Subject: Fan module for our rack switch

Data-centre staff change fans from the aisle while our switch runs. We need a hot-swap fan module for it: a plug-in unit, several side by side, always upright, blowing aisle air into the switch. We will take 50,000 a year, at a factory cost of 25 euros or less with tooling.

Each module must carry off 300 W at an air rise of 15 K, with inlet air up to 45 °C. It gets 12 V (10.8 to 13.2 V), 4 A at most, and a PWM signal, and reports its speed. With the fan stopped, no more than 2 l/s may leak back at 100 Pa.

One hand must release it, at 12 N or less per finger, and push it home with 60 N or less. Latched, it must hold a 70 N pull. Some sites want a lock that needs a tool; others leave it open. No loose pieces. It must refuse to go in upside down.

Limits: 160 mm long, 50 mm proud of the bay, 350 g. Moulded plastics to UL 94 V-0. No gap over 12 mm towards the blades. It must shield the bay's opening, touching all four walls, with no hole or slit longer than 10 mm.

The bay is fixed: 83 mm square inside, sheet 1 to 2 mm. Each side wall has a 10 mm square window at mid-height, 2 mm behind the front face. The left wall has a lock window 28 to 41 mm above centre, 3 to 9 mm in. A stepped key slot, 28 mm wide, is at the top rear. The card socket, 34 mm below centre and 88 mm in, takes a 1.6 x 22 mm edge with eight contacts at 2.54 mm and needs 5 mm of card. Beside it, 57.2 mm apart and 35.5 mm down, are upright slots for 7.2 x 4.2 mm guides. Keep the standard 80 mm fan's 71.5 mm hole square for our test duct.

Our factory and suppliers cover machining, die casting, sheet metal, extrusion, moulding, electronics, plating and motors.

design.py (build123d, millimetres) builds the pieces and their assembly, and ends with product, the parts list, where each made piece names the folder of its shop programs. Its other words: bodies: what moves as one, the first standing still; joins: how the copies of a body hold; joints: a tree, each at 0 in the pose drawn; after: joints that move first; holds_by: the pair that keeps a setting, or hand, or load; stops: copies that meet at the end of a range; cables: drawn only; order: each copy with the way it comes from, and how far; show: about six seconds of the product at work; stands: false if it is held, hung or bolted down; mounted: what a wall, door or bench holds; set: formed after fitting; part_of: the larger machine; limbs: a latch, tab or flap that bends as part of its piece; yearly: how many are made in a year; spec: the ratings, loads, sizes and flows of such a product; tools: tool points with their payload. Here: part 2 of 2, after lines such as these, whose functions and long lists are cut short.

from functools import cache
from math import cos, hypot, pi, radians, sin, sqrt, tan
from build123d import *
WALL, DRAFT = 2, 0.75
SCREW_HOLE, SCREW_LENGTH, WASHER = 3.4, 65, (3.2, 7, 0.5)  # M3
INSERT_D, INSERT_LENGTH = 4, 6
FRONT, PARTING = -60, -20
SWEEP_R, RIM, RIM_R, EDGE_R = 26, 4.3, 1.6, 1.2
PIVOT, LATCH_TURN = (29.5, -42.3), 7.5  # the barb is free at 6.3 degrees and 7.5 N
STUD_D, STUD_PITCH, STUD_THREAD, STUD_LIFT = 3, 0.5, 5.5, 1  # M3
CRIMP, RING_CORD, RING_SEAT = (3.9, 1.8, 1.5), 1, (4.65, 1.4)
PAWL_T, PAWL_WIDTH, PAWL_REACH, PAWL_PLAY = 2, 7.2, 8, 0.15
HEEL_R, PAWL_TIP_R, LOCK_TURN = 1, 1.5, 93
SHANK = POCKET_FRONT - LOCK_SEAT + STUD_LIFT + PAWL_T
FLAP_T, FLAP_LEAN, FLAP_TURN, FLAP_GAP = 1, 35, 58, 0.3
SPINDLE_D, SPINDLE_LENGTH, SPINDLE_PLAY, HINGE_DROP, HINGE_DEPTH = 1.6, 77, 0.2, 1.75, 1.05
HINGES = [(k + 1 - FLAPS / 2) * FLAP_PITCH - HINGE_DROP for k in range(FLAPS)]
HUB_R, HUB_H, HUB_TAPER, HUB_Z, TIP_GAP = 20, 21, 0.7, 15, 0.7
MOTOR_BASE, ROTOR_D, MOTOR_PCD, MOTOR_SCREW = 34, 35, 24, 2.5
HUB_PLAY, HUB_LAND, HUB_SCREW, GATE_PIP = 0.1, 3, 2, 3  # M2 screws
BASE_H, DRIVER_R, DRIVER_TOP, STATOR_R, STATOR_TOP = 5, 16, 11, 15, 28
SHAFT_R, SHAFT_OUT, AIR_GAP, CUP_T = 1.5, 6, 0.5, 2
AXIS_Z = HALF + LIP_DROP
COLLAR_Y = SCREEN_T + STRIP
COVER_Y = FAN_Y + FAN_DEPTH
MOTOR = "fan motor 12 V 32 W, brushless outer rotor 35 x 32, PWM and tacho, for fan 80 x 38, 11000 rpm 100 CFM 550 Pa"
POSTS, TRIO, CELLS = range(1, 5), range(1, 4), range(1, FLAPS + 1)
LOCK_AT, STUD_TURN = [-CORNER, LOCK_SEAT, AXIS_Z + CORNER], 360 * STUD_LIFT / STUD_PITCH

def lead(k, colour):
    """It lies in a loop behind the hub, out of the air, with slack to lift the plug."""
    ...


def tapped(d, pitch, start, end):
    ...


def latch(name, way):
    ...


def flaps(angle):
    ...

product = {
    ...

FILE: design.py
    "pieces": {
        "Bezel": {"folder": "bezel", "material": "PC-ABS V0", "finish": "#62cdea plastic"},
        "Lock stud": {"folder": "lock_stud", "material": "cold-heading steel C10C", "finish": "blackened steel", "set": True,
                      "threads": [{"male": True, "d": STUD_D, "pitch": STUD_PITCH, "from": [0, 0, -SHANK], "to": [0, 0, STUD_THREAD - SHANK - CRIMP[2]]}]},
        "Pawl": {"folder": "pawl", "material": "structural steel S355", "finish": "zinc steel",
                 "threads": [{"male": False, "d": STUD_D, "pitch": STUD_PITCH, "from": [0, 0, 0], "to": [0, 0, PAWL_T]}]},
        "Screen": {"folder": "screen", "material": "stainless steel 430", "finish": "stainless steel"},
        "Finger frame": {"folder": "finger_frame", "material": "stainless spring steel 301", "finish": "stainless steel"},
        "Flap": {"folder": "flap", "material": "PC-ABS V0", "finish": "#1c1c1e plastic"},
        "Collar": {"folder": "collar", "material": "PC-ABS V0", "finish": "#1c1c1e plastic"},
        "Seal": {"folder": "seal", "material": "silicone rubber V0", "finish": "#55585a plastic"},
        "Fan frame": {"folder": "fan_frame", "material": "PBT-GF30 V0", "finish": "#2c2e30 plastic"},
        "Impeller": {"folder": "impeller", "material": "PBT-GF30 V0", "finish": "black plastic"},
        "Rear cover": {"folder": "rear_cover", "material": "PC-ABS V0", "finish": "#2c2e30 plastic"},
        "Board": {"folder": "board", "material": "FR4", "finish": "green plastic"},
        "Label": {"folder": "label", "material": "PET", "finish": "white plastic"},
        "Airflow tag": {"folder": "airflow_tag", "material": "PET", "finish": "#55585a plastic"},
        "Motor stator": {"bought": MOTOR, "material": "electrical steel, copper and aluminium", "finish": "aluminium", "grams": 75,
                         "threads": tapped(MOTOR_SCREW, 0.45, 0, BASE_H)},
        "Motor rotor": {"bought": MOTOR, "material": "steel and bonded magnet", "finish": "zinc steel", "grams": 35,
                        "threads": tapped(HUB_SCREW, 0.4, HUB_H - WALL, HUB_H - WALL - CUP_T)},
        "Lead header": {"bought": "Molex Nano-Fit 105309 header, 4 pins at 2.5 mm, 6.5 A", "material": "PA6", "finish": "white plastic", "grams": 0.5},
        "Lead plug": {"bought": "Molex Nano-Fit 105307 plug, 4 crimp contacts for AWG 20, 6.5 A", "material": "PA6", "finish": "white plastic", "grams": 0.4},
        # Screws have a dry locking patch; the stack screws are set to 0.25 N m, 14 MPa under their washers
        "Washer": {"bought": "ISO7089 M3"},
        "Hub screw": {"bought": "ISO7045 M2x4"},
        "Motor screw": {"bought": "ISO7045 M2.5x6"},
        "Stack screw": {"bought": f"ISO4762 M3x{SCREW_LENGTH}"},
        "Insert": {"bought": f"INSERT M3x{INSERT_LENGTH}"},
        "Friction ring": {"bought": f"ORING {STUD_D}x{RING_CORD}", "material": "rubber NBR"},
    },
    "bodies": {"module": ["Fan frame-1"], "rotor": ["Motor rotor-1", "Impeller-1", *[f"Hub screw-{n}" for n in TRIO]],
               "lock": ["Pawl-1"], "stud": ["Lock stud-1"], **{f"shutter {n}": [f"Flap-{n}"] for n in CELLS}},
    # The inserts are melted in, and their knurls hold them
    "joins": [["Seal-1", "Collar-1", "glue"], ["Label-1", "Bezel-1", "glue"], ["Airflow tag-1", "Bezel-1", "glue"], ["Lead header-1", "Board-1", "solder"], ["Lead plug-1", "Lead header-1", "press"],
              ["Friction ring-1", "Bezel-1", "press"], *[[f"Insert-{n}", "Bezel-1", "press"] for n in POSTS]],
    "joints": [{"name": "fan", "type": "hinge", "on": "module", "moves": "rotor", "at": [0, COVER_Y - HUB_Z, AXIS_Z], "axis": [0, -1, 0]},
               {"name": "lock", "type": "hinge", "on": "module", "moves": "lock", "at": LOCK_AT, "axis": [0, 1, 0], "range": [0, LOCK_TURN],
                "holds_by": ["Friction ring-1", "Lock stud-1"]},
               {"name": "tighten", "type": "screw", "on": "lock", "moves": "stud", "at": LOCK_AT, "axis": [0, 1, 0], "pitch": STUD_PITCH,
                "range": [0, STUD_TURN], "after": {"lock": LOCK_TURN}},
               *[{"name": f"flap {n}", "type": "hinge", "on": "module", "moves": f"shutter {n}", "at": [0, COLLAR_Y + HINGE_DEPTH, AXIS_Z + z],
                  "axis": [1, 0, 0], "range": [0, FLAP_TURN], "holds_by": "load"} for n, z in zip(CELLS, HINGES)]],
    "stops": [*[{"joint": "lock", "at": at, "between": ["Pawl-1", "Bezel-1"]} for at in (0, LOCK_TURN)],
              {"joint": "tighten", "at": STUD_TURN, "between": ["Lock stud-1", "Bezel-1"]},
              *[{"joint": name, "at": LATCH_TURN, "between": [name, "Bezel-1"]} for name in ("right latch", "left latch")],
              *[{"joint": f"flap {n}", "at": at, "between": [f"Flap-{n}", "Collar-1"]} for n in CELLS for at in (0, FLAP_TURN)]],
    # Each lever bends over its first 13 mm, and turns about the middle of that length
    "limbs": [latch("right latch", 1), latch("left latch", -1)],
    # The leads come crimped; they pass the motor seat and are then loaded into the plug
    "cables": [lead(k, colour) for k, colour in enumerate(("black", "red", "yellow", "blue"))],
    "order": [
        {"put": ["Fan frame-1"]},
        # Motor and impeller are run and balanced together, in two planes to G6.3 (0.3 g mm), before they go into the frame
        {"group": "balanced rotor", "steps": [
            {"put": ["Motor stator-1", "Motor rotor-1"]},
            {"put": ["Impeller-1"], "from": [0, -1, 0], "travel": 25},
            {"put": [f"Hub screw-{n}" for n in TRIO], "from": [0, -1, 0], "travel": 10}]},
        {"put": ["@balanced rotor"], "from": [0, -1, 0], "travel": 40},
        {"put": [f"Motor screw-{n}" for n in TRIO], "from": [0, 1, 0], "travel": 10},
        {"put": ["Finger frame-2"], "from": [0, -1, 0], "travel": 10},
        {"group": "sealed collar", "steps": [{"put": ["Collar-1"]}, {"put": ["Seal-1"], "from": [0, -1, 0], "travel": 12}]},
        {"put": ["@sealed collar"], "from": [0, -1, 0], "travel": 15},
        {"put": [f"Flap-{n}" for n in CELLS], "from": [0, -1, 0], "travel": 15},
        {"put": ["Finger frame-1"], "from": [0, -1, 0], "travel": 10},
        {"put": ["Screen-1"], "from": [0, -1, 0], "travel": 15},
        {"group": "handle", "steps": [
            {"put": ["Bezel-1"]},
            {"put": [f"Insert-{n}" for n in POSTS], "from": [0, 1, 0], "travel": 10},
            {"put": ["Pawl-1"], "from": [-1, 0, 0], "travel": 12},
            {"put": ["Friction ring-1"], "from": [0, -1, 0], "travel": 45},
            {"put": ["Lock stud-1"], "from": [0, -1, 0], "travel": 50}]},
        {"put": ["@handle"], "from": [0, -1, 0], "travel": 15},
        {"group": "card", "steps": [{"put": ["Board-1"]}, {"put": ["Lead header-1"], "from": [0, 0, 1], "travel": 10}]},
        {"group": "plug end", "steps": [{"put": ["Rear cover-1"]}, {"put": ["@card"], "from": [0, -1, 0], "travel": 22}]},
        {"put": ["@plug end"], "from": [0, 1, 0], "travel": 10},
        {"put": [f"Washer-{n}" for n in POSTS], "from": [0, 1, 0], "travel": 30},
        {"put": [f"Stack screw-{n}" for n in POSTS], "from": [0, 1, 0], "travel": 95},
        {"put": ["Lead plug-1"], "path": [[0, 0, 7], [0, 25, 0]]},
        {"put": ["Label-1"], "from": [0, 0, 1], "travel": 10},
        {"put": ["Airflow tag-1"], "from": [0, -1, 0], "travel": 10}],
    "show": [{"move": {"right latch": LATCH_TURN, "left latch": LATCH_TURN}, "seconds": 0.6}, {"move": {"right latch": 0, "left latch": 0}, "seconds": 0.4},
             {"move": {"lock": LOCK_TURN}, "seconds": 0.5}, {"move": {"tighten": STUD_TURN}, "seconds": 1},
             {"move": {"fan": 360, **flaps(FLAP_TURN)}, "seconds": 1, "steady": True}, {"move": {"fan": 2160}, "seconds": 3, "steady": True}],
    "stands": False, "mounted": ["Bezel-1"], "part_of": "rack network switch",
    "spec": {"volts": 12, "watts": 32, "grams": 299, "mates": [["Fan frame-1", "fan 80"]],
             # The captive screw is loosened with a screwdriver; then both latches are pinched together
             "swap": {"pull": [0, -1, 0], "grip": "Bezel-1", "release": "right latch", "tools": True, "undo": ["Lock stud-1"]},
             # The bay takes this pull at the two barbs
             "loads": [{"on": "Bezel-1", "newtons": 70, "way": [0, -1, 0], "at": [0, FRONT + RIM, AXIS_Z]}],
             "air": {"in": [0, -1, 0], "watts": 300, "rise": 15}},
}
